**Kick-off: enclosed desktop CNC mill with automatic tool change**

Small workshops, schools and product designers want to cut wood, plastics, circuit boards and aluminium on an ordinary bench, and leave the job to run. We'll build 450 a year and sell them through dealers. It is a premium bench machine: cost matters, but comes after accuracy and safety.

**Work**
- Blanks of 300 x 200 mm, up to 80 mm high and 5 kg, machined over the whole top with the dust intake fitted.
- Cutters with 3.175 mm shanks, at 15,000 rpm.
- Short peaks of 135 N at the cutter, sideways or fore and aft. Finished aluminium parts true to 0.1 mm.
- Horizontal traverse of 6 m/min.
- At least five tools used in one job with nobody present. The machine checks each tool's length and finds the blank itself.
- Engraving with a bought 2.5 W blue laser module.

**Place**
- A bench 900 mm wide and 700 mm deep against a wall, with a shelf 950 mm above it. This includes anything beside the machine, the user's 8-inch tablet, which it carries, and the machine when open.
- Two people lift it: 60 kg at most.
- Mains of 100 to 240 V. Users have no compressed air.

**Safety and dirt**
- Laser Class 1 to IEC 60825-1 when closed; opening it stops the beam.
- It opens with one hand and stays open.
- An emergency stop in reach from the front.
- Chips and dust stay inside, with room for 0.8 litre before emptying.

**Dealers** must service the drives with hand tools, without taking the main frame apart.

**Our shop** mills and does sheet-metal work. We can pay for a few simple moulds and dies and nothing dearer. One fitter builds each machine.

The designer's answer:

**1. What the cut asks of the frame**
A 135 N peak on a 3.175 mm cutter needs 135 × 1.59 mm = 0.21 N m at the spindle. At the bottom of its travel the tip is 184 mm below the middle of the gantry beam. With rails 76 mm apart, a fore-and-aft cut puts 135 × (184 + 38) / 76 = 394 N on the lower rail. Miniature 15 mm rails carry kilonewtons, so stiffness decides the sizes, not strength.

**2. The bed moves and the gantry stands**
A moving gantry would carry uprights, beam, saddle and head, about 21 kg by estimate. A moving bed weighs about 6 kg with its carriage, plus the 5 kg blank. The price is depth: a 240 mm board with 244 mm of travel fills a 490 mm base, which the bench allows. The saddle runs sideways on the beam, and the head runs vertically on the saddle.

**3. The bed carries the tools**
A carousel needs its own drive and a place under the roof. A rack on the bed's right edge needs neither, because the three axes bring spindle and tool together. It has eight places at 30 mm pitch: six tools, a length setter and a charging dock for a wireless touch probe. The rack costs width. Down on the board, the 25 mm radius of the dust shoe meets it and leaves 334 mm.

**4. Ball screws, and two folded motors**
Belts along the axes would be cheaper but stretch far more. A 12 mm screw with a core of about 10 mm gives 135 × 430 / (200,000 × 78) = 0.004 mm. Its 4 mm lead needs 1,500 rpm for 100 mm/s. There the servo's 0.32 N m gives 2π × 0.32 / 0.004 × 0.9 = 452 N.
- **Y:** the servo sits in line, behind a clamp coupling.
- **X:** in line, screw and servo would take 586 mm, against 518 mm between the uprights. The servo goes behind the beam, with a 1:1 belt.
- **Z:** in line, the servo would end 586 mm above the bench, through the closed roof, which lies at about 526 mm there. A 20:36 belt folds it back and raises the force to 814 N at 55 mm/s.

Each screw has a preloaded angular-contact pair at its driven end. The other end floats, so that the screw can grow.

**5. A beam with its seats milled together**
Bolted plates would add joints between the rails. The beam is a 110 mm wide extrusion of our own with closed cells; both rail seats, a shoulder for the master rail and the screw's floor are milled in one set-up. With I about 560,000 mm⁴ and hinged ends, 135 N bends its 518 mm span by FL³/48EI = 0.01 mm. The saddle is made the same way. The uprights are 15 mm plate, pocketed from outside.

**6. A spindle that lets go without air**
A bought hand-tightened spindle can't change tools, and a pneumatic one needs a compressor. So a drawbar in a hollow shaft pulls the collet shut with disc springs. The 200 W motor stands beside the shaft, on a 1:1 belt, because the release gear fills the space above it.

Opening takes about 670 N by estimate, and a small 220 N linear actuator can't push that directly. Through an 18 : 4.5 mm lever it needs 168 N plus friction. Its 8 mm stroke leaves 1.2 mm at the drawbar after the clearance.

Two angular-contact bearings sit at the nose and one ball bearing at the rear. A 135 N side load puts 135 × 109 / 57 = 258 N on the nose pair. A split clamp holds the spindle, and its buttress is bolted through the 8 mm head plate to the Z carriage, to stiffen the head in cuts along Y.

**7. One canopy for front, roof and sides**
A front door would leave a fixed roof over the work. A tinted acrylic canopy on two aluminium arms clears it all. Two 100 N gas struts act on 20 mm when it is shut. That gives 4 N m, or about 5 with the gas compressed, against about 13 N m of weight, so it stays down. Open, they act on 96 mm and give 19 N m, against about 7.5 N m of weight. The 540 mm hood grows about 0.5 mm more than aluminium over 20 K, so it sits on foam tape.

A switch under the handle opens within 1 mm of lift and breaks the laser's supply. The stop button stands on the bench on its own lead. It drops a contactor that cuts the spindle and the drive supply. The canopy's switch drops it too, by a second contact, since otherwise only the processor would stop the cutter and the axes. Shutting the canopy doesn't close the contactor again: that takes the start button, and the axes then home. How long the cutter runs on has to be measured before any machine is sold, as the canopy may need a lock until it stands still.

**8. Dust and leads**
A clear shoe round the nose feeds a 22 mm hose, a bin at the rear left, a fine filter and a blower. The blower has its own sealed vent, so dusty air stays out of the electronics. A drag chain on the beam serves the saddle, and the head's leads hang in a rolling loop. The 24 V supply gives 20.9 A; three servos at 5 A, the blower at 2.5 A and the small loads take about 19.9 A.

**Making 450 a year**
- **Frame, carriages, rack, head:** 6061 plate and bar, milled and anodised, with cutter radii in the pockets.
- **Beam, saddle, handle:** three extrusion dies, with machining stock on the beam's and saddle's seats.
- **Deck, covers, rear wall, fascia:** laser-cut sheet, folded where needed, with holes kept off the bends.
- **Shaft, collet, drawbar, lever:** 42CrMo4, hardened; shaft and collet are ground.
- **Side shells in ABS, bin and lid in polycarbonate:** four moulds, with drafted walls.
- **Hood:** acrylic, cut flat and bent hot. The shoe is milled, which saves a mould.
- **Spoilboard and seals:** routed MDF and die-cut foam.
- **Bought:** rails, screws, servos, bearings, actuator, laser, struts, supplies, hose and chain.

**Assembly by one fitter**
1. Fit the feet, Y rails, screw and carriage to the base.
2. Build beam, saddle and head on the bench, and push an upright onto each end. Lower this portal, about 21 kg, onto the base's dowels with a hoist, as one fitter can't safely hold it at arm's length.
3. Slide in the deck. Fit the rear wall with blower and bin lid, then the electronics and the rear covers.
4. Fit bed, rack, board and fascia.
5. Hang the canopy, then fit liners, shells, hose and bin.

For service, a rear hatch opens onto the Y drive. The X belt comes out through a 26 mm hole in the right upright, behind the shell. The Z belt lies under the saddle's cap.

**Check against the brief**
- **Blank 300 x 200 mm:** met; about 334 x 235 mm with the shoe on.
- **Height 80 mm:** met; 107 mm under the saddle, and 93 mm under the head's cover at a tool change, with the blank set to the left, clear of the laser module.
- **5 kg on the bed:** met; with the bed, 11 kg or 108 N rest on four rail blocks that carry kilonewtons, and during a 135 N cut the Y drive's 452 N leave 317 N to move them.
- **135 N peaks:** met by the drives, and by the motor for short peaks. The 0.21 N m lies under the motor's 0.25 N m peak but over its continuous 0.127. The collet's grip, about 0.42 N m, is to be tested.
- **0.1 mm:** to be tested. Head plate and clamp give about 0.075 mm by estimate at 135 N; with the beam's bending and the screw that is 0.09 mm. Beam twist, blocks and bearings come on top, so a full peak will bend the machine by more than 0.1 mm. The cutter itself, 25 mm out of the collet, bends another 135 × 25³ / (3 × 600,000 × 5) = 0.23 mm. Finishing cuts must be light: 0.1 × 135 / (0.09 + 0.23) = 42 N would already use up the 0.1 mm, so their feeds must be worked out to stay well below that. The ball screws' accuracy grade must be set too, as C7 would allow 0.05 mm of lead error in 300 mm.
- **15,000 rpm:** met; the motor is rated for it and drives the shaft 1:1. **Traverse:** met, 6 m/min.
- **Five tools, length check, finding the blank:** met in number, with six tools, setter and probe; the release is to be tested. The shoe must be locked up by hand for such jobs, which leaves its brush 10 mm above the tip.
- **Bench and shelf:** met; about 770 mm wide with stop box and swung tablet, 605 mm deep and 842 mm high when open. The tablet sits in a bought hinged holder on the right shell. The handle swings about 90 mm further forward on its way up, which takes 695 of the 700 mm.
- **60 kg:** about 55 kg by estimate, to be weighed.
- **Mains, no compressed air:** met; both supplies take 100 to 240 V, and an electric actuator opens the collet.
- **Laser engraving:** to be tested; the module is screwed to the head plate, 42 mm left of the spindle.
- **Laser Class 1:** to be tested, both the acrylic at this wavelength and the side gaps. **Beam stops on opening:** met.
- **One hand, stays open:** met; with 13 N m of weight by estimate, (13 − 5) / 0.52 gives about 15 N at the handle.
- **Emergency stop:** missed. The button is in reach, but Z has no brake, so only drag then holds the 32 N head; that drag is to be tested. The Z screw must get a brake that locks without current before release, or the cutter can sink onto a hand when the stop button or the lifted canopy cuts the power. The head asks only 32 × 0.004 / 2π = 0.02 N m of it at the screw, but its room has to be worked out: below the Z servo 26 mm are free above the beam, and only 8 mm above the chain's tray. Its current, out of the 1 A that the 24 V supply has left, is still to be checked. The model doesn't have this brake yet.
- **0.8 litre:** met; the bin holds 1.0 litre to the brim. Suction and dust-tightness are to be tested.
- **Dealer service:** met for cleaning and greasing the Y drive and for changing the belts, as above; changing the X and Z servos, and greasing their drives behind the covers, is to be tested. Missed for the Y servo: its underside lies 28 mm above the bench, but the hatch's window starts at 36 mm, and the base's rim stops the servo after 5 mm, before its shaft has left the coupling. Rim, rear wall and rear cover need a notch 44 mm wide, down to 27 mm above the bench, and the hatch must grow to cover it.
- **Moulds and dies:** met; four moulds and three extrusion dies, besides cheap steel-rule dies for seals and buffers. **Cost:** not costed.

The actuator's margin is also thin: about 195 N with friction, of 220 N. DIN 2093 lets discs this thin push up to 25% harder, which would ask 195 × 1.25 = 244 N and stall it, so only stacks measured at no more than about 670 N when pressed open may be fitted.

design.py (build123d, millimetres) builds the pieces and their assembly, and ends with product, the parts list, where each made piece names the folder of its shop programs. Its other words: bodies: what moves as one, the first standing still; joins: how the copies of a body hold; joints: a tree, each at 0 in the pose drawn; stops: copies that meet at the end of a range; loops: pins that close a linkage; couples: gears, screws, belts and cables; followers: pushed along until they touch; springs: their two ends; cables: drawn only; order: each copy with the way it comes from, and how far; show: about six seconds of the product at work; along: threaded on before the wire is fixed; beside: lies by the product; carries: the load of its use; yearly: how many are made in a year; spec: the ratings, loads, sizes and flows of such a product; drives: what moves each axis; tools: tool points with their payload; unit: two parts of one bought reducer or screw. Part 1 of 5:

FILE: design.py
"""Desktop CNC mill with a fixed gantry, a moving bed, an automatic tool changer and a swing-up canopy."""
import math

from build123d import *


ADD, CUT = Mode.ADD, Mode.SUBTRACT
RIGHT, LEFT, BACK, FRONT, UP, DOWN = (Vector(v) for v in ((1, 0, 0), (-1, 0, 0), (0, 1, 0), (0, -1, 0), (0, 0, 1), (0, 0, -1)))
SIDES = (-1, 1)
HERE = Location()

# ---------------------------------------------------------------- sizes

# Sheet gauges and threads
STEEL_T, ALU_T, GLAZING_T, CHEEK_T = 1.21, 1.52, 3, 2.5
PITCH = {3: 0.5, 4: 0.7, 5: 0.8, 6: 1}
TAP_DRILL = {3: 2.5, 4: 3.3, 5: 4.2, 6: 5}
CLEARANCE = {2.5: 2.9, 2.9: 3.4, 3: 3.4, 4: 4.5, 5: 5.5, 6: 6.6}
CAP_HEAD = {3: 5.5, 4: 7, 5: 8.5, 6: 10}
COUNTERBORE = {3: 6.2, 4: 8, 5: 9.5, 6: 11}
DOWEL_D, DOWEL_L, LONG_DOWEL, DOWEL_PRESS, DOWEL_SLIP = 4, 16, 20, 3.98, 4.02
WEB_DOWEL_D, WEB_PRESS, WEB_SLIP = 3, 2.98, 3.02   # thinner, to leave a wall in the narrow webs
PILOT, LEAD_IN = 2.3, 0.5                      # hole for a 2.9 tapping screw; chamfer at seats and shaft ends
CLINCH = {3: (4.2, 6.3, 1.5), 4: (5.4, 7.9, 2)}   # a clinch nut's hole, and its body's width and height
SEAL_T, SEAL_GAP = 5, 3.5                      # foam seals are squeezed by 30%
TAPE_T, TAPE_W = 0.5, 12                       # clear foam tape between acrylic and aluminium gives as the acrylic grows

# Base, deck and fascia
FOOT_D, FOOT_H = 30, 20
FEET = [(x, y, FOOT_H) for x in (-240, 240) for y in (-215, 215)]
BASE_T, BASE_FRONT, BASE_REAR = 12, -240, 250
BASE_TOP = FOOT_H + BASE_T
DECK_Z, DECK_T, DECK_FRONT, SLOT_L, SLOT_W = BASE_TOP + 50, 3.42, -252, 450, 10
DECK_TOP = DECK_Z + DECK_T
DECK_POSTS = [(0, -232), (252, 150), *((s * x, y) for s in SIDES for x, y in ((245, -230), (252, -100), (252, 20), (160, 238), (50, 238)))]
FASCIA_X, FASCIA_Y, FASCIA_LEAN, FASCIA_RIM, FASCIA_END = 272.5, -260, 14, 14, 28
FASCIA_TOP = DECK_TOP + ALU_T
BUTTON_X, BUTTON_DROP, BUTTON_D = 208, 36, 22
LID_SWITCH_AT, PLUNGER_D, PLUNGER_PUSH, PLUNGER_STROKE = (170, -243), 4, 1.5, 3   # under the shut handle; its contacts close 0.5 in
BAY_WINDOW, HATCH_LAP = (280, 42, 5, (0, 57)), 10                                 # the Y drive is cleaned and greased through it

# Gantry uprights, liners and side shells
UPRIGHT_X, UPRIGHT_T, UPRIGHT_FRONT, UPRIGHT_TOP = 259, 15, 30, 372
STRUT_STEP, HINGE_STEP = 382, 397
REAR_Y = 258
UPRIGHT_REAR, LINER_X = REAR_Y - STEEL_T, UPRIGHT_X + UPRIGHT_T
SHELL = [(-138, FOOT_H), (260, FOOT_H), (260, 429), (-30, 469), (-182, 177)]
SHELL_FACETS = [28, 1, 46, 52, 33]             # width of the facet along each edge
SHELL_RIM, SHELL_DEPTH, SHELL_WALL, DRAFT = 10, 16, 3, 1.5
SHELL_BOSSES = [(-24, 448), (89, 432), (195, 424), (-97, 311), (-165, 176), (-146, 109), (130, 95), (190, 95)]
HANGER, SHELL_PLAY = (-20, 160), 0.6           # the hanger fixes the shell on its liner; the other screws have this play toward it and away
MOUNT_Y, MOUNT_Z, MOUNT_SIZE, MOUNT_PITCH, MOUNT_T = 2, 274, (42, 86), 64, 1.9

# One linear axis, in its own frame: x across, y along the travel, z up from the floor that carries the screw
SCREW_Z, SEAT_Z, CARRIAGE_Z, CARRIAGE_T = 17, 23, 39, 8
SCREW_D, LEAD, JOURNAL_D, DRIVE_D, DRIVE_END = 12, 4, 8, 6, 45           # SFU1204 with machined ends
NUT_D, NUT_BODY, NUT_FLANGE, NUT_HOUSING_L = 22, 27, 8, 34
NUT_BOLTS = [(x * 11.3, SCREW_Z + z * 11.3) for x in SIDES for z in SIDES]  # on the nut's 32 mm circle
NUT_HALF = (NUT_FLANGE + NUT_HOUSING_L) / 2
RAIL_W, RAIL_H, RAIL_PITCH, BLOCK_W, BLOCK_L = 15, 10, 40, 32, 42        # MGN15 rail, MGN15C block
BLOCK_HOLES = [(x, y) for x in (-12.5, 12.5) for y in (-10, 10)]
BEARING_D, BEARING_W, END_SEAT = 22, 7, 21.98                            # a pair of 708 at the fixed end, a 608 at the other
NIP = 0.3                                                                # a pair stands proud of its seat by more than its widths scatter, so that the cap clamps it
GAUGE, DATUM_H = 38, 2                                                   # the master rail is pushed against a shoulder; the other is set from the carriage
SUPPORT_W, SUPPORT_EAR, SUPPORT_BOSS, SUPPORT_BOLT = 48, 20, 30, 19.5
FIXED_L, FLOAT_L, CAP_T, SPACER_L, BUFFER_T = 18, 12, 4, 5, 5
SHOULDER, FLOAT_SHOULDER, END_FLOAT = FIXED_L - 2 * BEARING_W, FLOAT_L - BEARING_W, 0.3
SERVO_W, SERVO_L, SERVO_SHAFT, SERVO_PILOT = 42, 73, 24, 22              # NEMA 17 flange
SERVO_HOLES = [(x, y) for x in (-15.5, 15.5) for y in (-15.5, 15.5)]
BRACKET_T, BRACKET_AXIS, BRACKET_EAR, BRACKET_BOLT = 5, 22, 12, 28
PULLEY_D, PULLEY_L, BELT_W, BELT_T, BELT_AT = 12.2, 16, 6, 1, 7.75       # GT2, 20 teeth
TAKE_UP = 1                                                              # each belt's motor slides this far either way in its slots
PROFILE_W, CHANNEL_W, FLOOR_T, BEAM_BACK = 110, 50, 8, -24
STRIP_T, STRIP_TOP, COVER_W, COVER_Z, COVER_T = 7, 51, 92, 48.1, 1.9
WEB_X, WEB_W, WEB_H = 50.5, 7, 7
WEB_TOP = CARRIAGE_Z + CARRIAGE_T + WEB_H
X_WEB, Z_WEB = ((-28, 28), (-18, 0, 18), -9), ((-43, 28), (-39, -22, 22), 0)   # each web's ends, its screws and its dowel
X_CARRIAGE_L, Z_CARRIAGE_L = 116, 86

# Beam and saddle
SADDLE_X, BEAM_Y, BEAM_Z, SLIDE_Z = 185, 147, 302, 417
SADDLE_Y = BEAM_Y - WEB_TOP - FLOOR_T
BEAM_REAR, BEAM_UNDER, BEAM_TOP = BEAM_Y - BEAM_BACK, BEAM_Z - PROFILE_W / 2 - STRIP_T, BEAM_Z + PROFILE_W / 2 + STRIP_T
SADDLE_HALF = PROFILE_W / 2 + STRIP_T
SADDLE_ENDS, END_PLATE_T, POST_L = (-183, 46), 6, 8
CAP_H, CAP_WALL, CAP_REAR, CAP_TONGUE, HOSE_WAY_X, HOSE_WAY_Z = 22, 2.5, -26, (26, -59), -42, 14
FLUTE_X, FLUTE_D, FLUTE_DEPTH = 45, 6.35, 1.5
STRIP_BOLTS = (-39, -13, 13, 39)               # across each end of the X cover
TRAY_Y, TRAY_W, TRAY_H, TRAY_WALL = 152.5, 35, 18, 3
CHAIN_Y, CHAIN_W, CHAIN_H, CHAIN_PITCH, CHAIN_START, CHAIN_LINKS, CHAIN_R = 160, 16, 30, 23, -215, 19, 28
TRAY_TOP = BEAM_TOP + TRAY_H

# Bed and tool rack
BED_LEFT, BED_FRONT, BED_Z, BED_T = -171, -238, 92, 10
BOARD_W, BOARD_D, BOARD_T = 360, 240, 18
BED_TOP, BED_Y = BED_Z + BED_T, BED_FRONT + BOARD_D / 2
BOARD_X = BED_LEFT + BOARD_W / 2
BOARD_BOLTS, BOARD_GRIP = [(x, y) for x in (-168, 0, 168) for y in (-110, 110)], 8
BOARD_WASHER, BOARD_WELL = (5.3, 10, 1), 10.5  # ISO 7089 M5, under each head
CLAMP_HOLES = [(BOARD_X + 45 * (i - 3.5), BED_Y + 40 * (k - 2.5)) for i in range(8) for k in range(6)]
DOWEL_HOLES = [(BOARD_X + 45 * i, BED_Y + 80 * k) for i in (-3, -1, 0, 1, 3) for k in (-1, 0, 1)]
RISER_X, RISER_W, RISER_L, RISER_PITCH = 88, 8, 150, 60
Y_CARRIAGE = (274, 170)
RACK_W, RACK_TOP, RACK_STEP, RACK_LOW, RACK_PITCH = 26, 153, -31, 140, 30
RACK_X = BED_LEFT + BOARD_W + RACK_W / 2
*POCKETS, SETTER = [(RACK_X, -225 + RACK_PITCH * i, RACK_TOP) for i in range(7)]
PROBE = (RACK_X, SETTER[1] + RACK_PITCH, RACK_LOW)   # the wireless probe's dock
POCKET_D, POCKET_L, SLEEVE_D, SLEEVE_IN, SLEEVE_OUT, SETTER_D, SETTER_L = 16, 28, 8.5, 8, 13, 16, 20
COLLAR_PILOT, SLEEVE_BORE, SLEEVE_LIP, SLEEVE_SLIT = 6.3, 7, (6.23, 3), (0.5, 12)   # the lip's bore and length, the slits' width and length
LEAD_WAY, LEAD_HOLE, LEAD_GROOVE = (RISER_X, -48), 4.5, (8, 4)                      # the rack's lead comes up through a riser and runs on under the spoilboard

# Head, about the spindle's axis and the lower face of its housing
SPINDLE_X, SPINDLE_Y, SPINDLE_Z = 205, -3, 302
HEAD_LEFT, HEAD_RIGHT, HEAD_FRONT, HEAD_LOW, HEAD_TOP, PLATE_T = -81.5, 35, -35, 22, 161, 8
PLATE_BACK = SADDLE_Y - WEB_TOP - SPINDLE_Y
PLATE_FRONT, COVER_INSIDE = PLATE_BACK - PLATE_T, HEAD_FRONT + ALU_T
HOUSING_D, HOUSING_COLLAR, HOUSING_L, NOSE_CAP_T = 40, 44, 68, 4
SPINDLE_BEARING, NOSE_PAIR_AT, REAR_BEARING_AT = (12, 24, 6), 1, 61      # two 7901 at the nose, a 6901 at the rear
NOSE_Z, NOSE_D, SHAFT_TOP, TAPER, TAPER_D = -16, 16, 90.5, 8, 11
COLLET_NOSE, COLLET_CONE, COLLET_NECK, COLLET_GUIDE, COLLET_TOP = -20, 5, 6, 9, 22   # the cone's length, the neck's width and where the guide begins
COLLET_D, COLLET_GRIP, COLLET_SLIT, COLLET_SLIT_L, COLLET_THREAD, COLLET_FLATS = 8, 12, 0.5, 28, 10.5, (10, 3.5)
SHANK_D, COLLET_BORE, CUTTER_TIP, CUTTER_L, COLLAR = 3.175, 3.25, -45, 38, (14, 21, 24)   # the collar: its pilot's end and its flange's faces
DRAWBAR_D, DRAWBAR_FLANGE, DRAWBAR_HEX, SEAT_T, STACK_L = 6, (13, 1), (8, 2.5), 1, 16.7
RELEASE_GAP, RELEASE, ROD_STROKE = 0.75, 1.2, 8
LEVER_ARMS, LEVER_W, LEVER_H, LEVER_BOSS, LEVER_LOBE, ROD_D, ROD_FLAT, ROD_PIN = (4.5, 18), 10, 5, 4, 5, 6.35, 4, 2
CLAMP_Z, CLAMP_FRONT, CLAMP_SLIT = (24, 64), -25, 1.6
BUTTRESS_X, BUTTRESS_Y, BUTTRESS_TOP = (24, 34.5), 2, 97                 # from the clamp up over the right web's lower screws
MOTOR_X, MOTOR_D, MOTOR_L, SHELF_Z, SHELF_T = -48, 36, 62, 86, 8
FLANGE_T, FLANGE_H, FLANGE_BOLT = 5, 9, 14                               # under the motor's shelf
MOTOR_HOLES = [(x, y) for x in (-8.8, 8.8) for y in (-8.8, 8.8)]         # on its 25 mm circle
BIG_PULLEY_D, BIG_PULLEY_Z, BIG_PULLEY_L = 22.4, 67, 17                  # GT2, 36 teeth
BRIDGE_X, BRIDGE_Z, BRIDGE_UNDER, BRIDGE_LEG, BRIDGE_CHEEK, BRIDGE_T, ACTUATOR_L = (-16, 34.5), (98, 125), 107, 11, -12, 5, 34
LASER_X, LASER_SIZE, LASER_Z, LASER_HOLES = -42, (33, 40, 60), 2, (32, 54)
JUNCTION_AT, JUNCTION_SIZE, JUNCTION_FOOT = (20, -19), (15, 20, 28), 5
COVER_STAY, STAY_L = (-74, 153), 60
LOOM_X, LOOM_LEADS = 45.2, ((6, 126.5), (6, 133), (4, 138.5))            # beside the head: each lead's width, and its height in the clamp
FAN_X, FAN_Z, FAN_W, FAN_T, GUARD_WIRE = -26, 115, 80, 25, 1.6
FAN_HOLES = [(x, y) for x in (-35.75, 35.75) for y in (-35.75, 35.75)]   # 80 mm fan standard
SHOE_X, SHOE_BLOCK_Z, SHOE_BLOCK_L, SHOE_DROP, KNOB_Z, KNOB_STUD = -25.5, 58, 40, 18, 30, 5.5
SHOE_RAIL_Y = COVER_INSIDE + 10                                          # MGN9 rail, MGN9H block
SHOE_D, SHOE_H, SHOE_FLOOR_T, SHOE_ARM_Y, THUMB = 50, 14, 2, -31, (-37.5, -11)
HOSE_D, HOSE_PITCH, HOSE_RIB, HOSE_WALL, CLIP_H, CUFF_D, CUFF_L = 22, 4, 0.5, 1.4, 20, 27, 32
PORT = (4, HEAD_FRONT - CLIP_H)
HOSE_PATH = [(4, 28), (10, 46), (24, 68), (33.5, 98), (35, 128), (29, 157), (10, 182)]

# Canopy, about its pivot and as it lies when shut
PIVOT_Y, PIVOT_Z, OPENING = 247, 413, 70.5
ARM_X, ARM_T, ARM_W = UPRIGHT_X + 0.25, 9.53, 18
ARM_OUT = ARM_X + ARM_T
CHEEK_X = ARM_OUT + TAPE_T
SOLE = FASCIA_TOP + SEAL_GAP - PIVOT_Z
HANDLE_Y, HANDLE_H, HANDLE_R, SEAL_W = (-522, -487), 16, 7, 11
ARM_PATH = [(-385, SOLE), (-391, -213), (-289, -ARM_W / 2), (0, -ARM_W / 2)]     # its under edge
HOOD_FRONT, HOOD_R, HOOD_WAIST, HOOD_SWEEP, HOOD_BROW, HOOD_REAR = -508, 615, -255, 39, 227, [(3, 88), (11, 13)]
STRUT_X, STRUT_Y, STRUT_ARM, STRUT_PIN, STRUT_BLOCK = ARM_X + ARM_T / 2, 151, -237, 11, (16, 20, 20)
STRUT_D, STRUT_ROD, STRUT_BARREL = 15, 6, 130  # open, the struts give 19 N m against 7.5 of weight; shut, 5 against 13
STRUT_GUIDE, STRUT_PISTON = 12, 4              # the rod's guide in the barrel's mouth, and the piston behind it
HINGE_T, HINGE_FRONT, LAMP_L = 10, -32, 105

# Rear compartment and dust extraction
BOX_TOP, BOX_X, BOX_LIP, BOX_END, SHELF_TOP = 418, 248.5, 18, 378, BEAM_UNDER
BELT_DOOR, ANTENNA_WAY = 26, (208, 325)
DUCT_X, DUCT_Y, DUCT_HOLE, DUCT_HOLE_D = 218, 205, (239, 226), 30
BIN_X, BIN_Y, BIN_SIZE, BIN_TOP, BIN_WALL, BIN_RIM, LID_H = -215, 162, (68, 164), 200, 2, 4, 24
INLET, OUTLET, SPIGOT_D = (-232, 192), (-198, 226), 22
FILTER_Y, FILTER_T, RIB_Z = 44, 20, 2
BEAD_H, BEAD_W, GUIDE_PLAY, GUIDE_H = 0.8, 3, 1, 8   # the latch snaps behind two beads; a skirt on each side of the lid guides the bin
EXHAUST, EXHAUST_Z, EXHAUST_RIM = (32, 22), 18, 6    # the blower's outlet
LID_BOSSES = [(-238, 234), (-192, 184)]
HOSE_Z, HOSE_START, HOSE_END, HOSE_CLIPS = BOX_TOP + CLIP_H, -210, -55, (-147, -76)
BOARD_SIZE, BOARD_AT, BOARD_LIFT = (160, 90), (-60, BEAM_Z), 8
BOARD_HOLES = [(x, y) for x in (-75, 75) for y in (-40, 40)]
HEADERS = {"Head": (44, 37), "Z home": (-3, 37), "Contactor": (-18, 37), "Stop": (-34, 37), "USB": (-50, 37), "Right light": (-64, 37), "Left light": (64, 37),
           "Supply": (-70, 14), "Spindle": (-74, -14), "Blower": (73, 8), "X servo": (-62, -37), "Y servo": (-46, -37), "Z servo": (-30, -37), "Lid": (-14, -37), "X home": (0, -37),
           "Y home": (12, -37), "Rack": (26, -37), "Button": (41, -37)}
SUPPLY_24_SIZE, SUPPLY_48_SIZE, SUPPLY_T, CONTACTOR_SIZE = (232, 81), (220, 62), 31, (58, 45, 54)
HOLDER_AT, HOLDER_TURN, TABLET, TABLET_AT = (299, -11, MOUNT_Z), -4.7, (8, 206, 123), (50, 13, -8)

# ---------------------------------------------------------------- features


def facing(point, way, x_dir=None):
    """A place at the point whose z axis runs along the way."""
    return Location(Plane(origin=point, z_dir=way, x_dir=x_dir))


def block(x, y, z, mode=ADD):
    """A box between two values on each axis; a single number is a width about zero."""
    spans = [v if isinstance(v, tuple) else (-v / 2, v / 2) for v in (x, y, z)]
    with Locations(tuple((a + b) / 2 for a, b in spans)):
        Box(*(abs(b - a) for a, b in spans), mode=mode)


def rounds(points, d, length, way=UP, mode=ADD):
    """Cylinders that start at the points and run along the way."""
    with Locations(*(facing(p, way) for p in points)):
        Cylinder(d / 2, length, align=(Align.CENTER, Align.CENTER, Align.MIN), mode=mode)


def holes(points, d, depth, way=DOWN, lead_in=0):
    rounds(points, d, depth, way, CUT)
    if lead_in:
        with Locations(*(facing(p, way) for p in points)):
            Cone(d / 2 + lead_in, d / 2, lead_in, align=(Align.CENTER, Align.CENTER, Align.MIN), mode=CUT)


def slots(points, d, depth, way, along, play=TAKE_UP):
    """Holes that are drawn out to both sides by the play."""
    with BuildSketch(*(Plane(p, along, way) for p in points)) as sketch:
        SlotCenterToCenter(2 * play, d)
    extrude(sketch.sketch, depth, dir=way, mode=CUT)


def outline(points, plane=Plane.XY):
    """A polygon; a third number rounds that corner."""
    with BuildSketch(plane) as sketch:
        Polygon(*(p[:2] for p in points), align=None)
        for x, y, radius in (p for p in points if len(p) == 3):
            fillet(sketch.vertices().sort_by_distance((x, y, 0))[0], radius)
    return sketch.sketch


def rectangle(w, h, radius=0, at=(0, 0)):
    corners = [(at[0] + x * w / 2, at[1] + y * h / 2) for x, y in ((-1, -1), (1, -1), (1, 1), (-1, 1))]
    return [(*c, radius) for c in corners] if radius else corners


def prism(points, axis, start, end, mode=ADD):
    """An outline in the other two coordinates, extruded along x, y or z."""
    plane, way = {"x": (Plane.YZ.offset(start), RIGHT), "y": (Plane.XZ.offset(-start), BACK), "z": (Plane.XY.offset(start), UP)}[axis]
    extrude(outline(points, plane), end - start, dir=way, mode=mode)


def turned(points, mode=ADD):
    """A profile of (radius, z), revolved about z."""
    revolve(outline(points, Plane.XZ), Axis.Z, mode=mode)


def cross_slits(width, z):
    """Two saw cuts at right angles, which leave four fingers."""
    for x, y in ((width, NOSE_D), (NOSE_D, width)):
        block(x, y, z, CUT)


def hexagon(across, low, high, mode=ADD):
    with BuildSketch(Plane.XY.offset(low)) as sketch:
        RegularPolygon(across / 2, 6, major_radius=False)
    extrude(sketch.sketch, high - low, mode=mode)


def beside(path, by, closed=False):
    """The path moved to its left, by one distance or by one for each edge."""
    points = [Vector(p[:2]) for p in path]
    edges = list(zip(points, points[1:] + points[:closed]))
    ways = [(b - a).normalized() for a, b in edges]
    shifts = [UP.cross(w) * d for w, d in zip(ways, by if isinstance(by, list) else [by] * len(edges))]
    moved = []
    for k, point in enumerate(points):
        i, j = (k - 1, k) if closed else (max(k - 1, 0), min(k, len(edges) - 1))
        slide = 0 if i == j else (shifts[j] - shifts[i]).cross(ways[j]).Z / ways[i].cross(ways[j]).Z
        moved.append(tuple(point + shifts[i] + ways[i] * slide)[:2])
    return moved


def bent(path, t):
    """The section of a sheet that lies to the left of the path. Inside radii are t, unless a corner gives the path's own."""
    near, far = [path[0]], []
    for a, b, c, twin in zip(path, path[1:], path[2:], beside(path, t)[1:]):
        left = (Vector(b[:2]) - Vector(a[:2])).cross(Vector(c[:2]) - Vector(b[:2])).Z > 0
        radius = b[2] if len(b) == 3 else 2 * t if left else t
        near.append((*b[:2], radius))
        far.append((*twin, radius - t if left else radius + t))
    return [*near, path[-1], beside(path, t)[-1], *far[::-1], beside(path, t)[0]]


def level(points, z):
    return [(x, y, z) for x, y in points]


class Screws:
    """Like screws that point one way. Heads bear at the seats; grip is what they pass before their thread takes.
    through: the thickness of a piece that is tapped right through; clinched: that of a sheet with clinch nuts behind it.
    Short button screws clamp thin sheet and hardly stretch, so they are bought with a dry locking patch (DIN 267-28), which harms neither ABS nor acrylic."""
    kinds = {"Cap screw": "ISO4762", "Button screw": "ISO7380", "Set screw": "ISO4026", "Tapping screw": "TAPPING"}
    sets = []

    def __init__(self, kind, d, length, seats, way, grip, frames=(HERE,), on="frame", sunk=0, through=0, clinched=0):
        self.d, self.length, self.grip, self.on, self.sunk, self.through, self.clinched = d, length, grip, on, sunk, through, clinched
        size = f"{d}x{length}" if kind == "Tapping screw" else f"M{d}x{length}"
        patch = " with polyamide thread lock patch" * (kind == "Button screw" and length <= 8)
        self.kind, self.name, self.bought = kind, f"{kind} {size}", f"{self.kinds[kind]} {size}{patch}"
        self.places = [frame * facing(seat, -way) for frame in frames for seat in seats]
        before = sum(len(s.places) for s in self.sets if s.name == self.name)
        self.copies = [f"{self.name}-{before + k + 1}" for k in range(len(self.places))]
        self.sets.append(self)

    def within(self, box, at, depth):
        """The points at that depth under the heads that lie in the box, with the screws' way; both as a piece placed at `at` sees them."""
        planes = [Plane(at.inverse() * place) for place in self.places]
        inside = lambda p: all(lo - 0.15 <= v <= hi + 0.15 for lo, v, hi in zip(box.min, p, box.max))
        found = [(p.origin - p.z_dir * depth, -p.z_dir) for p in planes]
        return [(point, way) for point, way in found if inside(point)]


def cut_along(found, d, start, length):
    with Locations(*(facing(point + way * start, way) for point, way in found)):
        Cylinder(d / 2, length, align=(Align.CENTER, Align.CENTER, Align.MIN), mode=CUT)


def screw_holes(part, at=HERE, clear=(), passing=(), tap=()):
    """Holes in a piece that is placed at `at`: for screws that it seats, that only pass through it, and that it takes."""
    box = part.part.bounding_box()
    for screws in clear:
        found = screws.within(box, at, 0)
        cut_along(found, CLEARANCE[screws.d], 0, screws.grip)
        if screws.sunk:
            cut_along(found, COUNTERBORE[screws.d], -screws.sunk, screws.sunk)
    for screws in passing:
        cut_along(screws.within(box, at, screws.grip), CLEARANCE[screws.d], -screws.grip, screws.grip)
    for screws in tap:
        found, taken = screws.within(box, at, screws.grip), screws.length - screws.grip
        if screws.kind == "Tapping screw":
            cut_along(found, PILOT, 0, taken + 1)
        elif screws.clinched:
            cut_along(found, CLINCH[screws.d][0], 0, screws.clinched)
        elif screws.through:
            cut_along(found, screws.d, 0, screws.through)
        else:
            thread = math.ceil(taken + 1.5 * PITCH[screws.d])
            cut_along(found, screws.d, 0, thread)
            cut_along(found, TAP_DRILL[screws.d], 0, thread + math.ceil(3 * PITCH[screws.d]))


# ---------------------------------------------------------------- where things lie, and what screws them together


class Drive:
    """A linear axis: two rails, four blocks and a ball screw. Its frame lies under the middle of the carriage."""

    def __init__(self, name, frame, travel, nut, gauge, blocks, rail, fixed_to, carries, motor, floor_t=0):
        self.name, self.frame, self.travel, self.rail, self.fixed_to, self.carries = name, frame, travel, rail, fixed_to, carries
        self.fixed_y, self.float_y = nut + travel[1] + NUT_HALF + BUFFER_T, nut + travel[0] - NUT_HALF - BUFFER_T
        self.length = self.fixed_y - self.float_y
        self.fixed, self.floating, self.nut = (frame * Pos(0, y, 0) for y in (self.fixed_y, self.float_y, nut - NUT_HALF + NUT_FLANGE))
        self.screw = self.on_screw(0)
        self.rails = [frame * Pos(s * gauge, sum(travel) / 2, SEAT_Z) for s in SIDES]
        self.blocks = [frame * Pos(s * gauge, e * blocks, SEAT_Z) for s in SIDES for e in SIDES]
        count = int((rail - 12) // RAIL_PITCH)
        self.rail_holes = [RAIL_PITCH * (k - count / 2) for k in range(count + 1)]
        self.motor = self.fixed * motor
        self.along, self.up, self.across = Plane(frame).y_dir, Plane(frame).z_dir, Plane(frame).x_dir
        top = CARRIAGE_Z + CARRIAGE_T
        self.rail_screws = Screws("Cap screw", 3, 12, [(0, y, 5.5) for y in self.rail_holes], DOWN, 5.5, self.rails, fixed_to, through=10 * bool(floor_t))
        self.block_screws = Screws("Cap screw", 3, 8, level(BLOCK_HOLES, top - SEAT_Z - 3.3), DOWN, CARRIAGE_T - 3.3, self.blocks, carries, sunk=3.3)
        self.housing_screws = Screws("Cap screw", 4, 10, level([(x, y) for x in (-15, 15) for y in (18, 29)], top - 4.3), DOWN, CARRIAGE_T - 4.3, [self.nut], carries, sunk=4.3)
        self.nut_screws = Screws("Cap screw", 4, 16, [(x, -NUT_FLANGE, z) for x, z in NUT_BOLTS], BACK, NUT_FLANGE, [self.nut], carries)
        ears = [self.fixed * Pos(0, FIXED_L / 2, 0), self.floating * Pos(0, -FLOAT_L / 2, 0)]
        self.support_screws = Screws("Cap screw", 4, 25, [(s * SUPPORT_BOLT, 0, SUPPORT_EAR) for s in SIDES], DOWN, SUPPORT_EAR, ears, fixed_to, through=floor_t)
        self.cap_screws = Screws("Cap screw", 3, 8, [(x, FIXED_L + CAP_T, SCREW_Z + z) for x in (-11, 11) for z in (-11, 11)], FRONT, CAP_T + NIP, [self.fixed], fixed_to)
        self.sensor = self.fixed * Pos(11, 4, SCREW_Z + SUPPORT_BOSS / 2)
        self.sensor_screw = Screws("Cap screw", 3, 8, [(0, 0, 2.5)], DOWN, 2.5, [self.sensor], fixed_to)
        wall = END_PLATE_T if name == "Z" else BRACKET_T
        self.motor_screws = Screws("Cap screw", 3, 10, level(SERVO_HOLES, wall), DOWN, wall, [self.motor], fixed_to)

    def on_screw(self, y):
        """A place on the screw's axis, y beyond the inner face of the fixed support."""
        return self.fixed * facing((0, y, SCREW_Z), BACK, UP)


# The travels are from buffer to buffer; each home switch trips 1 before its buffer. X reaches from the spoilboard's left edge to the tools.
X_CENTRES, Z_CENTRES, SERVO_FACE = SCREW_Z - BEAM_BACK + BRACKET_AXIS, 50.75, DRIVE_END - SERVO_SHAFT
Y = Drive("Y", Pos(0, BED_Y, BASE_TOP), (-1, 243), -54, 120, 60, 420, "frame", "bed", facing((0, DRIVE_END + 2 + SERVO_SHAFT, SCREW_Z), FRONT, UP))
X = Drive("X", facing((SADDLE_X, BEAM_Y, BEAM_Z), FRONT, DOWN), (-375, 3), -10, GAUGE, 37, 494, "frame", "saddle", facing((0, SERVO_FACE, SCREW_Z - X_CENTRES), BACK, DOWN), FLOOR_T)
Z = Drive("Z", facing((SADDLE_X, SADDLE_Y, SLIDE_Z), FRONT, RIGHT), (-139, 2), -3, GAUGE, 22, 227, "saddle", "head", facing((0, SERVO_FACE, SCREW_Z - Z_CENTRES), BACK, DOWN), FLOOR_T)
DRIVES = (Y, X, Z)
BRACKETS = [d.motor * facing((-BRACKET_AXIS, 0, 0), RIGHT, FRONT) for d in (Y, X)]
PULLEY_AT = DRIVE_END - PULLEY_L
SCREW_PULLEYS = [d.on_screw(PULLEY_AT) for d in (X, Z)]
SERVO_PULLEYS = [d.motor * Pos(0, 0, PULLEY_AT - SERVO_FACE) for d in (X, Z)]
COUPLING = Y.on_screw(DRIVE_END + 1)
BRACKET_SCREWS = [Screws("Cap screw", 4, 16, [(s * BRACKET_BOLT, 10, BRACKET_EAR - 1) for s in SIDES], DOWN, BRACKET_EAR - 1, [at], through=t) for at, t in zip(BRACKETS, (7, 6))]
PULLEY_SCREWS = [Screws("Set screw", 3, 4, [(flat + 4, 0, 3.5)], LEFT, 0, [at], f"{axis} {part}") for axis, ends in zip("xz", zip(SCREW_PULLEYS, SERVO_PULLEYS))
                 for at, part, flat in zip(ends, ("screw", "rotor"), (2.5, 2))]

# Base
BASE_X = FASCIA_X - ALU_T
FOOT_SCREWS = Screws("Cap screw", 5, 16, [(x, y, z - 6) for x, y, z in FEET], UP, 6, through=BASE_T)
BEARERS = [rail * Pos(0, 0, -SEAT_Z) for rail in Y.rails]
BEARER_SCREWS = Screws("Cap screw", 5, 20, [(0, y, -BASE_T) for y in (-180, -60, 60, 180)], UP, BASE_T, BEARERS)
BEARER_DOWELS = [(BEARERS[1] * Pos(0, s * 120, 0)).position for s in SIDES]   # under the master rail
UPRIGHTS = [Pos(s * (UPRIGHT_X + UPRIGHT_T / 2), 0, 0) for s in SIDES]
UPRIGHT_SCREWS = Screws("Cap screw", 6, 25, [(0, y, FOOT_H) for y in (45, 108, 172, 235)], UP, BASE_T, UPRIGHTS)
UPRIGHT_DOWELS = [(UPRIGHTS[0].position.X, y, BASE_TOP) for y in (76, 204)]   # on the left only: the beam places the right upright
DECK_SCREWS = Screws("Button screw", 3, 8, level(DECK_POSTS, DECK_TOP), DOWN, DECK_T)
LID_SWITCH = Pos(*LID_SWITCH_AT, DECK_Z)
LID_SWITCH_SCREWS = Screws("Button screw", 3, 8, [(s * 10, 9, DECK_T) for s in SIDES], DOWN, DECK_T, [LID_SWITCH])
RACK_CLIP = Pos(63.5, 70, BASE_TOP)
RACK_CLIP_SCREW = Screws("Cap screw", 3, 16, [(0, 0, -BASE_T)], UP, BASE_T, [RACK_CLIP])
FASCIA_DOWN = Vector(0, FASCIA_LEAN, FOOT_H - FASCIA_TOP).normalized()
BUTTON = facing(Vector(BUTTON_X, FASCIA_Y, FASCIA_TOP) + FASCIA_DOWN * BUTTON_DROP, RIGHT.cross(-FASCIA_DOWN), RIGHT)
FASCIA_BOLTS = [(y, FOOT_H + BASE_T / 2) for y in (-110, 0)]
FASCIA_SCREWS = [Screws("Button screw", 4, 8, [(s * FASCIA_X, y, z) for y, z in FASCIA_BOLTS], LEFT * s, ALU_T) for s in SIDES]

# Beam
BEAM = facing((0, BEAM_Y, BEAM_Z), FRONT, DOWN)
BEAM_BOLTS = [(BEAM_Y - z, BEAM_Z + s * x) for s in SIDES for x, z in ((47, 17.5), (45, -14))]
BEAM_SCREWS = [Screws("Cap screw", 5, 25, [(s * LINER_X, y, z) for y, z in BEAM_BOLTS], LEFT * s, UPRIGHT_T) for s in SIDES]
BEAM_DOWELS = [(s * 30, 17.5) for s in SIDES]   # across the beam and up from its floor
STRIP_X = PROFILE_W / 2 + STRIP_T / 2
X_STRIPS = [BEAM * Rot(0, 0, turn) * Pos(STRIP_X, 0, 0) for turn in (0, 180)]
Z_CHEEKS = [Z.frame * Pos(0, sum(SADDLE_ENDS) / 2, 0) * Rot(0, 0, turn) * Pos(STRIP_X, 0, 0) for turn in (0, 180)]
STRIP_SCREWS = [Screws("Cap screw", 3, 8, [(0.2, y, 5) for y in (-230, -115, 0, 115, 230)], LEFT, STRIP_T - 3.3, [at], sunk=3.3, through=6) for at in X_STRIPS]
CHEEK_SCREWS = [Screws("Cap screw", 3, 8, [(0.2, y, 5) for y in (-90, 0, 90)], LEFT, STRIP_T - 3.3, [at], "saddle", sunk=3.3, through=6) for at in Z_CHEEKS]
COVER_TOP = COVER_Z + COVER_T
X_POSTS = [BEAM * Pos(0, s * (UPRIGHT_X - POST_L / 2), SEAT_Z) for s in SIDES]
X_STRIP_TOP = COVER_TOP + STEEL_T - SEAT_Z
X_COVER_SCREWS = Screws("Button screw", 3, 35, [(x, 0, X_STRIP_TOP) for x in STRIP_BOLTS[::3]], DOWN, X_STRIP_TOP, X_POSTS, through=10)
X_STRIP_SCREWS = Screws("Button screw", 3, 8, [(x, 0, X_STRIP_TOP) for x in STRIP_BOLTS[1:3]], DOWN, COVER_T + STEEL_T, X_POSTS)
X_WEBS, Z_WEBS = ([d.frame * Pos(s * WEB_X, 0, WEB_TOP - WEB_H) for s in SIDES] for d in (X, Z))
X_DOWELS, Z_DOWELS = ([(s * WEB_X, web[2]) for s in SIDES] for web in (X_WEB, Z_WEB))   # they square the saddle to X, and the spindle to Z
SADDLE_SCREWS = Screws("Cap screw", 4, 18, [(0, y, WEB_H + FLOOR_T - 4.3) for y in X_WEB[1]], DOWN, WEB_H + FLOOR_T - 4.3, X_WEBS, "saddle", sunk=4.3, through=CARRIAGE_T)
HEAD_GRIP, BUTTRESS_GRIP = WEB_H + PLATE_T, WEB_H + PLATE_BACK - BUTTRESS_Y
HEAD_SCREWS = [Screws("Cap screw", 4, length, [(0, y, grip) for y in places], DOWN, grip, [web], "head", through=CARRIAGE_T)
               for web, places, length, grip in ((Z_WEBS[0], Z_WEB[1], 22, HEAD_GRIP), (Z_WEBS[1], Z_WEB[1][2:], 22, HEAD_GRIP), (Z_WEBS[1], Z_WEB[1][:2], 45, BUTTRESS_GRIP))]
TRAY = Pos(0, TRAY_Y, BEAM_TOP)
TRAY_BOLTS = [(x, -8) for x in (-170, 170)]
TRAY_SCREWS = Screws("Cap screw", 3, 8, level(TRAY_BOLTS, TRAY_WALL), DOWN, TRAY_WALL, [TRAY], through=STRIP_T)
CHAIN = Pos(CHAIN_START, CHAIN_Y, TRAY_TOP)
CHAIN_SCREWS = Screws("Button screw", 3, 6, [(x, -2, 2) for x in (-18, -7)], DOWN, 2, [CHAIN], through=TRAY_WALL)
CHAIN_END = Pos(SADDLE_X + 32, SADDLE_Y + FLOOR_T, TRAY_TOP + 1)
CHAIN_END_SCREWS = Screws("Button screw", 3, 6, [(x, 2, CHAIN_H + 6) for x in (4, 14)], FRONT, 2, [CHAIN_END], "saddle", through=6)

# Saddle: its end plates and cap lie flat, with y toward the rear from the saddle's floor
SADDLE_FOOT, SADDLE_TOP = (Pos(SADDLE_X, SADDLE_Y, SLIDE_Z + z) for z in SADDLE_ENDS)
SADDLE_CAP = SADDLE_TOP * Pos(0, 0, END_PLATE_T)
END_BOLTS = [(s * x, y) for s in SIDES for x, y in ((47, -18), (28, 4))]
FOOT_PLATE_SCREWS = Screws("Cap screw", 3, 10, level(END_BOLTS, 3.3 - END_PLATE_T), UP, END_PLATE_T - 3.3, [SADDLE_FOOT], "saddle", sunk=3.3)
TOP_PLATE_SCREWS = Screws("Cap screw", 3, 10, level(END_BOLTS, END_PLATE_T - 3.3), DOWN, END_PLATE_T - 3.3, [SADDLE_TOP], "saddle", sunk=3.3)
CAP_SCREWS = Screws("Cap screw", 3, 12, level([(s * 56, 16) for s in SIDES], -END_PLATE_T), UP, END_PLATE_T, [SADDLE_CAP], "saddle")
Z_COVER_LOW = Screws("Button screw", 3, 8, [(x, -COVER_TOP - STEEL_T, -END_PLATE_T / 2) for x in (-42, -14, 14, 42)], BACK, COVER_T + STEEL_T, [SADDLE_FOOT], "saddle")
Z_COVER_HIGH = Screws("Button screw", 3, 6, [(x, -COVER_TOP, END_PLATE_T / 2) for x in (-38, 38)], BACK, COVER_T, [SADDLE_TOP], "saddle")
LOOP_Y, LOOP_Z, LOOP_R, STRAP_Z = (79, 72.5, 67), 335, 15, 362   # the head's leads hang in a loop from a strap on the right cheek
STRAP = facing((SADDLE_X + SADDLE_HALF, LOOP_Y[1], STRAP_Z), RIGHT, BACK)
STRAP_SCREWS = Screws("Button screw", 3, 5, [(s * 15, 0, 1.2) for s in SIDES], DOWN, 1.2, [STRAP], "saddle", through=STRIP_T)

# Bed
RISER_Z = BASE_TOP + CARRIAGE_Z + CARRIAGE_T
RISERS = [Pos(s * RISER_X, BED_Y, RISER_Z) for s in SIDES]
BED = Pos(BOARD_X, BED_Y, BED_Z)
BED_SCREWS = Screws("Cap screw", 4, 25, [(0, k * RISER_PITCH, BED_TOP - 4.3 - RISER_Z) for k in (-1, 0, 1)], DOWN, BED_TOP - 4.3 - RISER_Z, RISERS, "bed", sunk=4.3, through=CARRIAGE_T)
BOARD = Pos(BOARD_X, BED_Y, BED_TOP)
BOARD_SCREWS = Screws("Cap screw", 5, 16, level(BOARD_BOLTS, BOARD_GRIP), DOWN, BOARD_GRIP, [BOARD], "bed", sunk=BOARD_T - BOARD_GRIP, through=BED_T)
WELL_FLOOR = BOARD_GRIP - BOARD_WASHER[2]
RACK = Pos(RACK_X, BED_Y, BED_TOP)
RACK_SCREWS = Screws("Cap screw", 4, 16, [(RACK_X, POCKETS[k][1] + RACK_PITCH / 2, BED_Z + 4.3) for k in (0, 3, 5)], UP, BED_T - 4.3, on="bed", sunk=4.3)
POCKET_SCREWS = Screws("Set screw", 3, 4, [(x + POCKET_D / 2 + 4, y, z - 10) for x, y, z in [*POCKETS, SETTER, PROBE]], LEFT, -1, on="bed", through=6)

# Head
HEAD = Pos(SPINDLE_X, SPINDLE_Y, SPINDLE_Z)


def on_head(kind, d, length, seats, way, grip, on="head", **more):
    return Screws(kind, d, length, seats, way, grip, [HEAD], on, **more)


def from_behind(d, length, points):
    """Screws sunk into the back of the head plate."""
    return on_head("Cap screw", d, length, [(x, PLATE_BACK - d - 0.3, z) for x, z in points], FRONT, PLATE_T - d - 0.3, sunk=d + 0.3)


CLAMP_SCREWS = from_behind(4, 12, [(x, z) for x in (-18.5, 18.5) for z in (CLAMP_Z[0] + 5, CLAMP_Z[1] - 5)])
PINCH_SCREWS = on_head("Cap screw", 5, 35, [(26, CLAMP_FRONT, z) for z in (38, 50)], BACK, CLAMP_SLIT / 2 - CLAMP_FRONT)
LASER_SCREWS = from_behind(3, 10, [(LASER_X, z) for z in LASER_HOLES])
SHELF_BOLTS = [(MOTOR_X + s * FLANGE_BOLT, PLATE_FRONT - FLANGE_T, SHELF_Z - FLANGE_H / 2) for s in SIDES]
SHELF_SCREWS = on_head("Cap screw", 4, 12, SHELF_BOLTS, BACK, FLANGE_T, through=PLATE_T)
BRIDGE_SCREWS = on_head("Cap screw", 4, 22, [(x, BRIDGE_LEG, BRIDGE_Z[0] + 4.5) for x in (-11, 11, 21.5)], BACK, PLATE_FRONT - BRIDGE_LEG, through=PLATE_T)
NOSE_SCREWS = on_head("Button screw", 3, 6, [(x, y, -2.2) for x, y in ((16, 0), (0, 16), (-16, 0), (0, -16))], UP, 2.2, sunk=NOSE_CAP_T - 2.2)
MOTOR = HEAD * facing((MOTOR_X, 0, SHELF_Z + SHELF_T), DOWN, FRONT)
MOTOR_SCREWS = Screws("Cap screw", 3, 10, level(MOTOR_HOLES, SHELF_T - 3.3), DOWN, SHELF_T - 3.3, [MOTOR], "head", sunk=3.3)
STACK_Z = SHAFT_TOP + SEAT_T
STACK_TOP = STACK_Z + STACK_L
DRAWBAR_TOP, DRAWBAR_TIP = STACK_TOP + DRAWBAR_FLANGE[1] + DRAWBAR_HEX[1], COLLET_TOP - 9
LEVER_TILT = math.atan(ROD_STROKE / 2 / LEVER_ARMS[1])                   # it swings as far to each side of level
LEVER_PIVOT = Vector(-LEVER_ARMS[0], 0, DRAWBAR_TOP + RELEASE_GAP + LEVER_LOBE - LEVER_ARMS[0] * math.sin(LEVER_TILT))
ROD_EYE = LEVER_PIVOT + Vector(LEVER_ARMS[1], 0, ROD_STROKE / 2)
LEVER = HEAD * facing(LEVER_PIVOT, FRONT, ROD_EYE - LEVER_PIVOT)
ACTUATOR = HEAD * facing((ROD_EYE.X, 0, BRIDGE_Z[1]), DOWN, RIGHT)
ACTUATOR_SCREWS = [Screws("Cap screw", 3, 10, level([p for p in SERVO_HOLES if p[1] * s > 0], BRIDGE_T), DOWN, BRIDGE_T, [ACTUATOR], "head", sunk=sunk)
                   for s, sunk in ((1, 0), (-1, BRIDGE_Z[1] - BRIDGE_Z[0] - BRIDGE_T))]
SPINDLE_PULLEY, MOTOR_PULLEY = (HEAD * facing((x, 0, BIG_PULLEY_Z), UP, FRONT) for x in (0, MOTOR_X))
SPINDLE_SET, MOTOR_SET = (Screws("Set screw", 3, 4, [(flat + 4, 0, 13.5)], LEFT, 0, [at], on) for at, flat, on in ((SPINDLE_PULLEY, 5.5, "spindle"), (MOTOR_PULLEY, 2, "spindle rotor")))
PLATE_MID = PLATE_FRONT + PLATE_T / 2
HEAD_COVER_SCREWS = [on_head("Button screw", 3, 6, [(x + s * ALU_T, PLATE_MID, z) for z in (HEAD_LOW + 14, HEAD_TOP - 12)[:count]], LEFT * s, ALU_T)
                     for s, x, count in zip(SIDES, (HEAD_LEFT, HEAD_RIGHT), (2, 1))]
FAN = HEAD * facing((FAN_X, HEAD_FRONT, FAN_Z), FRONT, RIGHT)
FAN_SCREWS = Screws("Button screw", 4, 35, level(FAN_HOLES, FAN_T + GUARD_WIRE), DOWN, FAN_T + GUARD_WIRE, [FAN], "head")
CLINCHED = [*((FAN_X + x, FAN_Z + z) for x, z in FAN_HOLES), (SHOE_X, KNOB_Z)]
SHOE_BLOCK_HOLES = [(x, z) for x in (-7.5, 7.5) for z in (-8, 8)]
SHOE_BLOCK = HEAD * Pos(SHOE_X, SHOE_RAIL_Y, SHOE_BLOCK_Z)
SHOE_BLOCK_SCREWS = Screws("Button screw", 3, 4, [(x, HEAD_FRONT - SHOE_RAIL_Y, z) for x, z in SHOE_BLOCK_HOLES], BACK, ALU_T, [SHOE_BLOCK], "head")
LEAD_CLIP = HEAD * facing((SHOE_X - 19.5, COVER_INSIDE, SHOE_BLOCK_Z + 8), BACK, LEFT)
LEAD_CLIP_SCREW = on_head("Button screw", 3, 6, [(SHOE_X - 19.5, HEAD_FRONT, SHOE_BLOCK_Z + 8)], BACK, ALU_T)
SHOE_STOP_Z = SHOE_BLOCK_Z + SHOE_BLOCK_L / 2 + SHOE_DROP + CAP_HEAD[3] / 2
SHOE_STOP = on_head("Cap screw", 3, 6, [(SHOE_X, SHOE_RAIL_Y - 6.5, SHOE_STOP_Z)], BACK, 0, "shoe")
SHOE_RAIL_SCREWS = on_head("Cap screw", 3, 8, [(SHOE_X, SHOE_RAIL_Y - 3, z) for z in (-10, 10)], BACK, 3, "shoe", through=6)
HOSE_LINE = Spline(*((x, PORT[1], z) for x, z in HOSE_PATH), tangents=((0, 0, 1), (-1, 0, 0.8)))
CLIP_AT = 0.24
HEAD_CLIP = HEAD * facing(HOSE_LINE @ CLIP_AT + BACK * CLIP_H, FRONT, HOSE_LINE % CLIP_AT)
CLIPS = [HEAD_CLIP, *(Pos(x, INLET[1], BOX_TOP) for x in HOSE_CLIPS)]
HEAD_CLIP_SCREW = Screws("Button screw", 3, 6, [(0, 0, 3)], DOWN, 3, CLIPS[:1], "head", clinched=ALU_T)
HEAD_SIDE = HEAD_RIGHT + ALU_T

STAY = HEAD * facing((COVER_STAY[0], COVER_INSIDE + STAY_L, COVER_STAY[1]), FRONT)
STAY_SCREW = Screws("Button screw", 3, 6, [(0, 0, STAY_L + ALU_T)], DOWN, ALU_T, [STAY], "head")
JUNCTION = HEAD * Pos(*JUNCTION_AT, CLAMP_Z[1])
JUNCTION_SCREW = Screws("Cap screw", 3, 35, [(0, 0, 29)], DOWN, 29, [JUNCTION], "head", sunk=JUNCTION_FOOT + JUNCTION_SIZE[2] - 29)
VALVE = HEAD * Pos(HEAD_SIDE, -24, 26)
VALVE_SCREW = Screws("Button screw", 3, 5, [(2, 10, 20)], LEFT, 2, [VALVE], "head", clinched=ALU_T)
LOOM_BRACKET = HEAD * Pos(HEAD_SIDE, -2, HEAD_TOP - 10)
LOOM_BRACKET_SCREWS = on_head("Button screw", 3, 8, [(HEAD_SIDE + ALU_T, PLATE_MID, HEAD_TOP - drop) for drop in (8, 15.5)], LEFT, 2 * ALU_T)
LOOM_CLAMP_BOLTS = [(x, 2) for x in (5.4, 10.5)]
LOOM_CLAMP_SCREWS = Screws("Button screw", 2.5, 6, [(x, 0, z) for x, z in LOOM_CLAMP_BOLTS], BACK, ALU_T, [LOOM_BRACKET], "head")

# Canopy and struts
PIVOT = Pos(0, PIVOT_Y, PIVOT_Z)
CANOPY = PIVOT * Rot(-OPENING, 0, 0)
ARMS = [CANOPY * Pos(s * (ARM_X + ARM_T / 2), 0, 0) for s in SIDES]
CHEEKS = [CANOPY * Pos(s * (CHEEK_X + CHEEK_T / 2), 0, 0) for s in SIDES]
HANDLE_Z, CHEEK_OUT = SOLE + HANDLE_H / 2, CHEEK_X + CHEEK_T
CHEEK_BOLTS = [(y, HANDLE_Z + 2) for y in (HANDLE_Y[1] - 8, -422)]
TIP_SCREWS = [Screws("Button screw", 4, 20, [(s * ARM_OUT, HANDLE_Y[0] + 8, HANDLE_Z)], LEFT * s, ARM_T, [CANOPY], "canopy") for s in SIDES]
HANDLE_SCREWS = [Screws("Button screw", 4, 20, [(s * CHEEK_OUT, *CHEEK_BOLTS[0])], LEFT * s, CHEEK_OUT - ARM_X, [CANOPY], "canopy") for s in SIDES]
HEEL_SCREWS = [Screws("Button screw", 4, 10, [(s * CHEEK_OUT, *CHEEK_BOLTS[1])], LEFT * s, CHEEK_OUT - ARM_OUT, [CANOPY], "canopy", through=ARM_T) for s in SIDES]
HINGES = [Pos(s * (UPRIGHT_X - HINGE_T / 2), PIVOT_Y, PIVOT_Z) for s in SIDES]
HINGE_BOLTS = [(PIVOT_Y - 24, 385), (PIVOT_Y, 372)]
HINGE_SCREWS = [Screws("Cap screw", 5, 25, [(s * LINER_X, y, z) for y, z in HINGE_BOLTS], LEFT * s, UPRIGHT_T, through=HINGE_T) for s in SIDES]
LOW_BLOCKS = [Pos(s * STRUT_X, STRUT_Y, STRUT_STEP) for s in SIDES]
HIGH_BLOCKS = [CANOPY * Pos(s * STRUT_X, STRUT_ARM, -ARM_W / 2) * Rot(180, 0, 0) for s in SIDES]
LOW_BLOCK_SCREWS, HIGH_BLOCK_SCREWS = (Screws("Button screw", 3, 10, [(0, y, 3) for y in (-6, 6)], DOWN, 3, at, on) for at, on in ((LOW_BLOCKS, "frame"), (HIGH_BLOCKS, "canopy")))
LOW_EYES, HIGH_EYES = ([(at * Pos(0, 0, STRUT_PIN)).position for at in blocks] for blocks in (LOW_BLOCKS, HIGH_BLOCKS))
STRUT_WAY, STRUT_OPEN = (HIGH_EYES[0] - LOW_EYES[0]).normalized(), (HIGH_EYES[0] - LOW_EYES[0]).length
STRUT_SHUT = math.hypot(PIVOT_Y + STRUT_ARM - STRUT_Y, PIVOT_Z - ARM_W / 2 - STRUT_STEP - 2 * STRUT_PIN)
STRUT_PINS = [facing(eye + RIGHT * s * STRUT_BLOCK[0] / 2, LEFT * s, BACK) for eyes in (LOW_EYES, HIGH_EYES) for s, eye in zip(SIDES, eyes)]
STRUTS = [facing(eye, STRUT_WAY, RIGHT) for eye in LOW_EYES]
LAMP_WAY = (Vector(0, *ARM_PATH[2]) - Vector(0, *ARM_PATH[1])).normalized()
LAMPS = [at * facing(Vector(0, *ARM_PATH[1]) + LAMP_WAY * 105, LAMP_WAY.cross(RIGHT), RIGHT) for at in ARMS]
LAMP_SCREWS = Screws("Button screw", 3, 6, [(0, s * (LAMP_L / 2 - 4), 1) for s in SIDES], DOWN, 1, LAMPS, "canopy")

# Liners, shells and the tablet holder
LINERS = [Pos(s * (LINER_X + STEEL_T / 2), 0, 0) for s in SIDES]
SHELLS = [Pos(s * LINER_X, 0, 0) for s in SIDES]
LINER_BOLTS = [(y, z) for y in (50, 236) for z in (66, 330)]
LINER_SCREWS = [Screws("Button screw", 4, 8, [(s * (LINER_X + STEEL_T), y, z) for y, z in LINER_BOLTS], LEFT * s, STEEL_T) for s in SIDES]
SHELL_SCREWS = [Screws("Button screw", 3, 5, [(s * LINER_X, y, z) for y, z in SHELL_BOSSES + [HANGER] * (s < 0)], RIGHT * s, STEEL_T) for s in SIDES]
MOUNTS = [facing((s * (LINER_X + SHELL_DEPTH), MOUNT_Y, MOUNT_Z), RIGHT * s, BACK * s) for s in SIDES]
MOUNT_SCREWS = [Screws("Tapping screw", 2.9, 9.5, [(0, e * MOUNT_PITCH / 2, MOUNT_T) for e in SIDES], DOWN, MOUNT_T, [at]) for at in MOUNTS]
HOLDER = Pos(HOLDER_AT) * Rot(0, 0, HOLDER_TURN)

# Rear compartment
WALL_BACK = BASE_REAR + STEEL_T
WALL_FOOT_SCREWS = Screws("Button screw", 3, 8, [(x, WALL_BACK, BASE_TOP - BASE_T / 2) for x in (-200, -70, 70, 200)], FRONT, STEEL_T)
WALL_SCREWS = Screws("Button screw", 3, 6, [(x, BEAM_REAR + STEEL_T, SHELF_TOP + 13) for x in (-160, 30)], FRONT, STEEL_T)
TOP_SCREWS = Screws("Button screw", 3, 6, [(x, BEAM_REAR + STEEL_T, BEAM_TOP - 13) for x in (-180, 30)], FRONT, STEEL_T)
BONDS = [facing((x, BEAM_REAR + STEEL_T, z), BACK) for x, z in ((140, BEAM_TOP - 13), (130, SHELF_TOP + 13))]   # toothed washers earth the top cover and the wall with the beam
WASHER_T, LUG_T = 0.4, 0.8
TOP_BOND, WALL_BOND = (Screws("Button screw", 3, 8, [(0, 0, t)], DOWN, STEEL_T + t, [at]) for at, t in zip(BONDS, (WASHER_T + LUG_T, WASHER_T)))
LIP_SCREWS = Screws("Button screw", 3, 5, [(x, REAR_Y, BOX_TOP - BOX_LIP + 6) for x in (-215, -70, 70, 215)], FRONT, STEEL_T, clinched=STEEL_T)
DUCT_SCREWS = Screws("Button screw", 3, 5, [(DUCT_X + 10, WALL_BACK, z) for z in (110, 215)], FRONT, STEEL_T, clinched=STEEL_T)
REAR_SCREWS = Screws("Button screw", 4, 8, [(s * (UPRIGHT_X + UPRIGHT_T / 2), REAR_Y, z) for s in SIDES for z in (80, 200, 350)], FRONT, STEEL_T)
CLIP_SCREWS = Screws("Button screw", 3, 6, [(0, 0, 3)], DOWN, 3, CLIPS[1:], clinched=STEEL_T)
HATCH = facing((0, REAR_Y, BAY_WINDOW[3][1]), BACK, RIGHT)
HATCH_SCREWS = Screws("Button screw", 3, 5, [(s * (BAY_WINDOW[0] + HATCH_LAP) / 2, y, STEEL_T) for s in SIDES for y in (-14, 14)], DOWN, STEEL_T, [HATCH], clinched=STEEL_T)
BIN = Pos(BIN_X, BIN_Y, DECK_TOP)
BIN_LID = Pos(BIN_X, BIN_Y, BIN_TOP)
LID_SCREWS = Screws("Tapping screw", 2.9, 9.5, level(LID_BOSSES, SHELF_TOP), DOWN, STEEL_T)
BLOWER = Pos(*OUTLET, SHELF_TOP)
BLOWER_SCREWS = Screws("Button screw", 3, 6, [(s * 31, 0, 2.5) for s in SIDES], DOWN, 2.5, [BLOWER], clinched=STEEL_T)
CONTROLLER = facing((BOARD_AT[0], BEAM_REAR + BOARD_LIFT, BOARD_AT[1]), BACK, LEFT)
CONTROLLER_SCREWS = Screws("Button screw", 3, 6, level(BOARD_HOLES, 1.6), DOWN, 1.6, [CONTROLLER])
SPINDLE_DRIVER = facing((88, BEAM_REAR, BEAM_Z), BACK, LEFT)
DRIVER_SCREWS = Screws("Cap screw", 3, 8, [(s * 44, 0, 3) for s in SIDES], DOWN, 3, [SPINDLE_DRIVER], through=6)
SUPPLY_48, SUPPLY_24, CONTACTOR = (facing((x, UPRIGHT_REAR, z), FRONT, RIGHT) for x, z in ((-38, 363), (-44, 286.5), (119, 320)))
SUPPLY_HOLES = [(x, y) for x in (-85, 85) for y in (-22, 22)]
SUPPLY_SCREWS = Screws("Button screw", 4, 6, level(SUPPLY_HOLES, -STEEL_T), UP, STEEL_T, [SUPPLY_48, SUPPLY_24])
CONTACTOR_SCREWS = Screws("Button screw", 3, 6, [(s * 20, s * 27, 3) for s in SIDES], DOWN, 3, [CONTACTOR], clinched=STEEL_T)
PANEL_Z = 376
MAINS, EARTH, USB, STOP_SOCKET, AIR = (facing((x, REAR_Y, PANEL_Z), BACK, RIGHT) for x in (122, 163, 186, 212, 237))
LIGHT_WAYS = [(s * 236, 229) for s in SIDES]
MAINS_SCREWS = Screws("Button screw", 3, 6, [(0, s * 20, 3) for s in SIDES], DOWN, 3, [MAINS], clinched=STEEL_T)
STOP_BOX, SPARE_PROBE = Pos(-328, -75, 0), facing((-310, 0, 8), BACK)   # on the bench beside the machine
ANTENNA = Pos(-LINER_X - STEEL_T, ANTENNA_WAY[0] - 10, ANTENNA_WAY[1])   # outside the metal, behind the plastic shell
SHEET_NUTS = [(sheet, screws.on, place * Pos(0, 0, -screws.grip - screws.clinched) * Rot(180, 0, 0))
              for sheet, *sets in (("Head cover", HEAD_CLIP_SCREW, VALVE_SCREW), ("Cable duct", DUCT_SCREWS), ("Rear wall", BLOWER_SCREWS),
                                   ("Top cover", CLIP_SCREWS, LIP_SCREWS), ("Rear cover", MAINS_SCREWS, CONTACTOR_SCREWS, HATCH_SCREWS)) for screws in sets for place in screws.places]
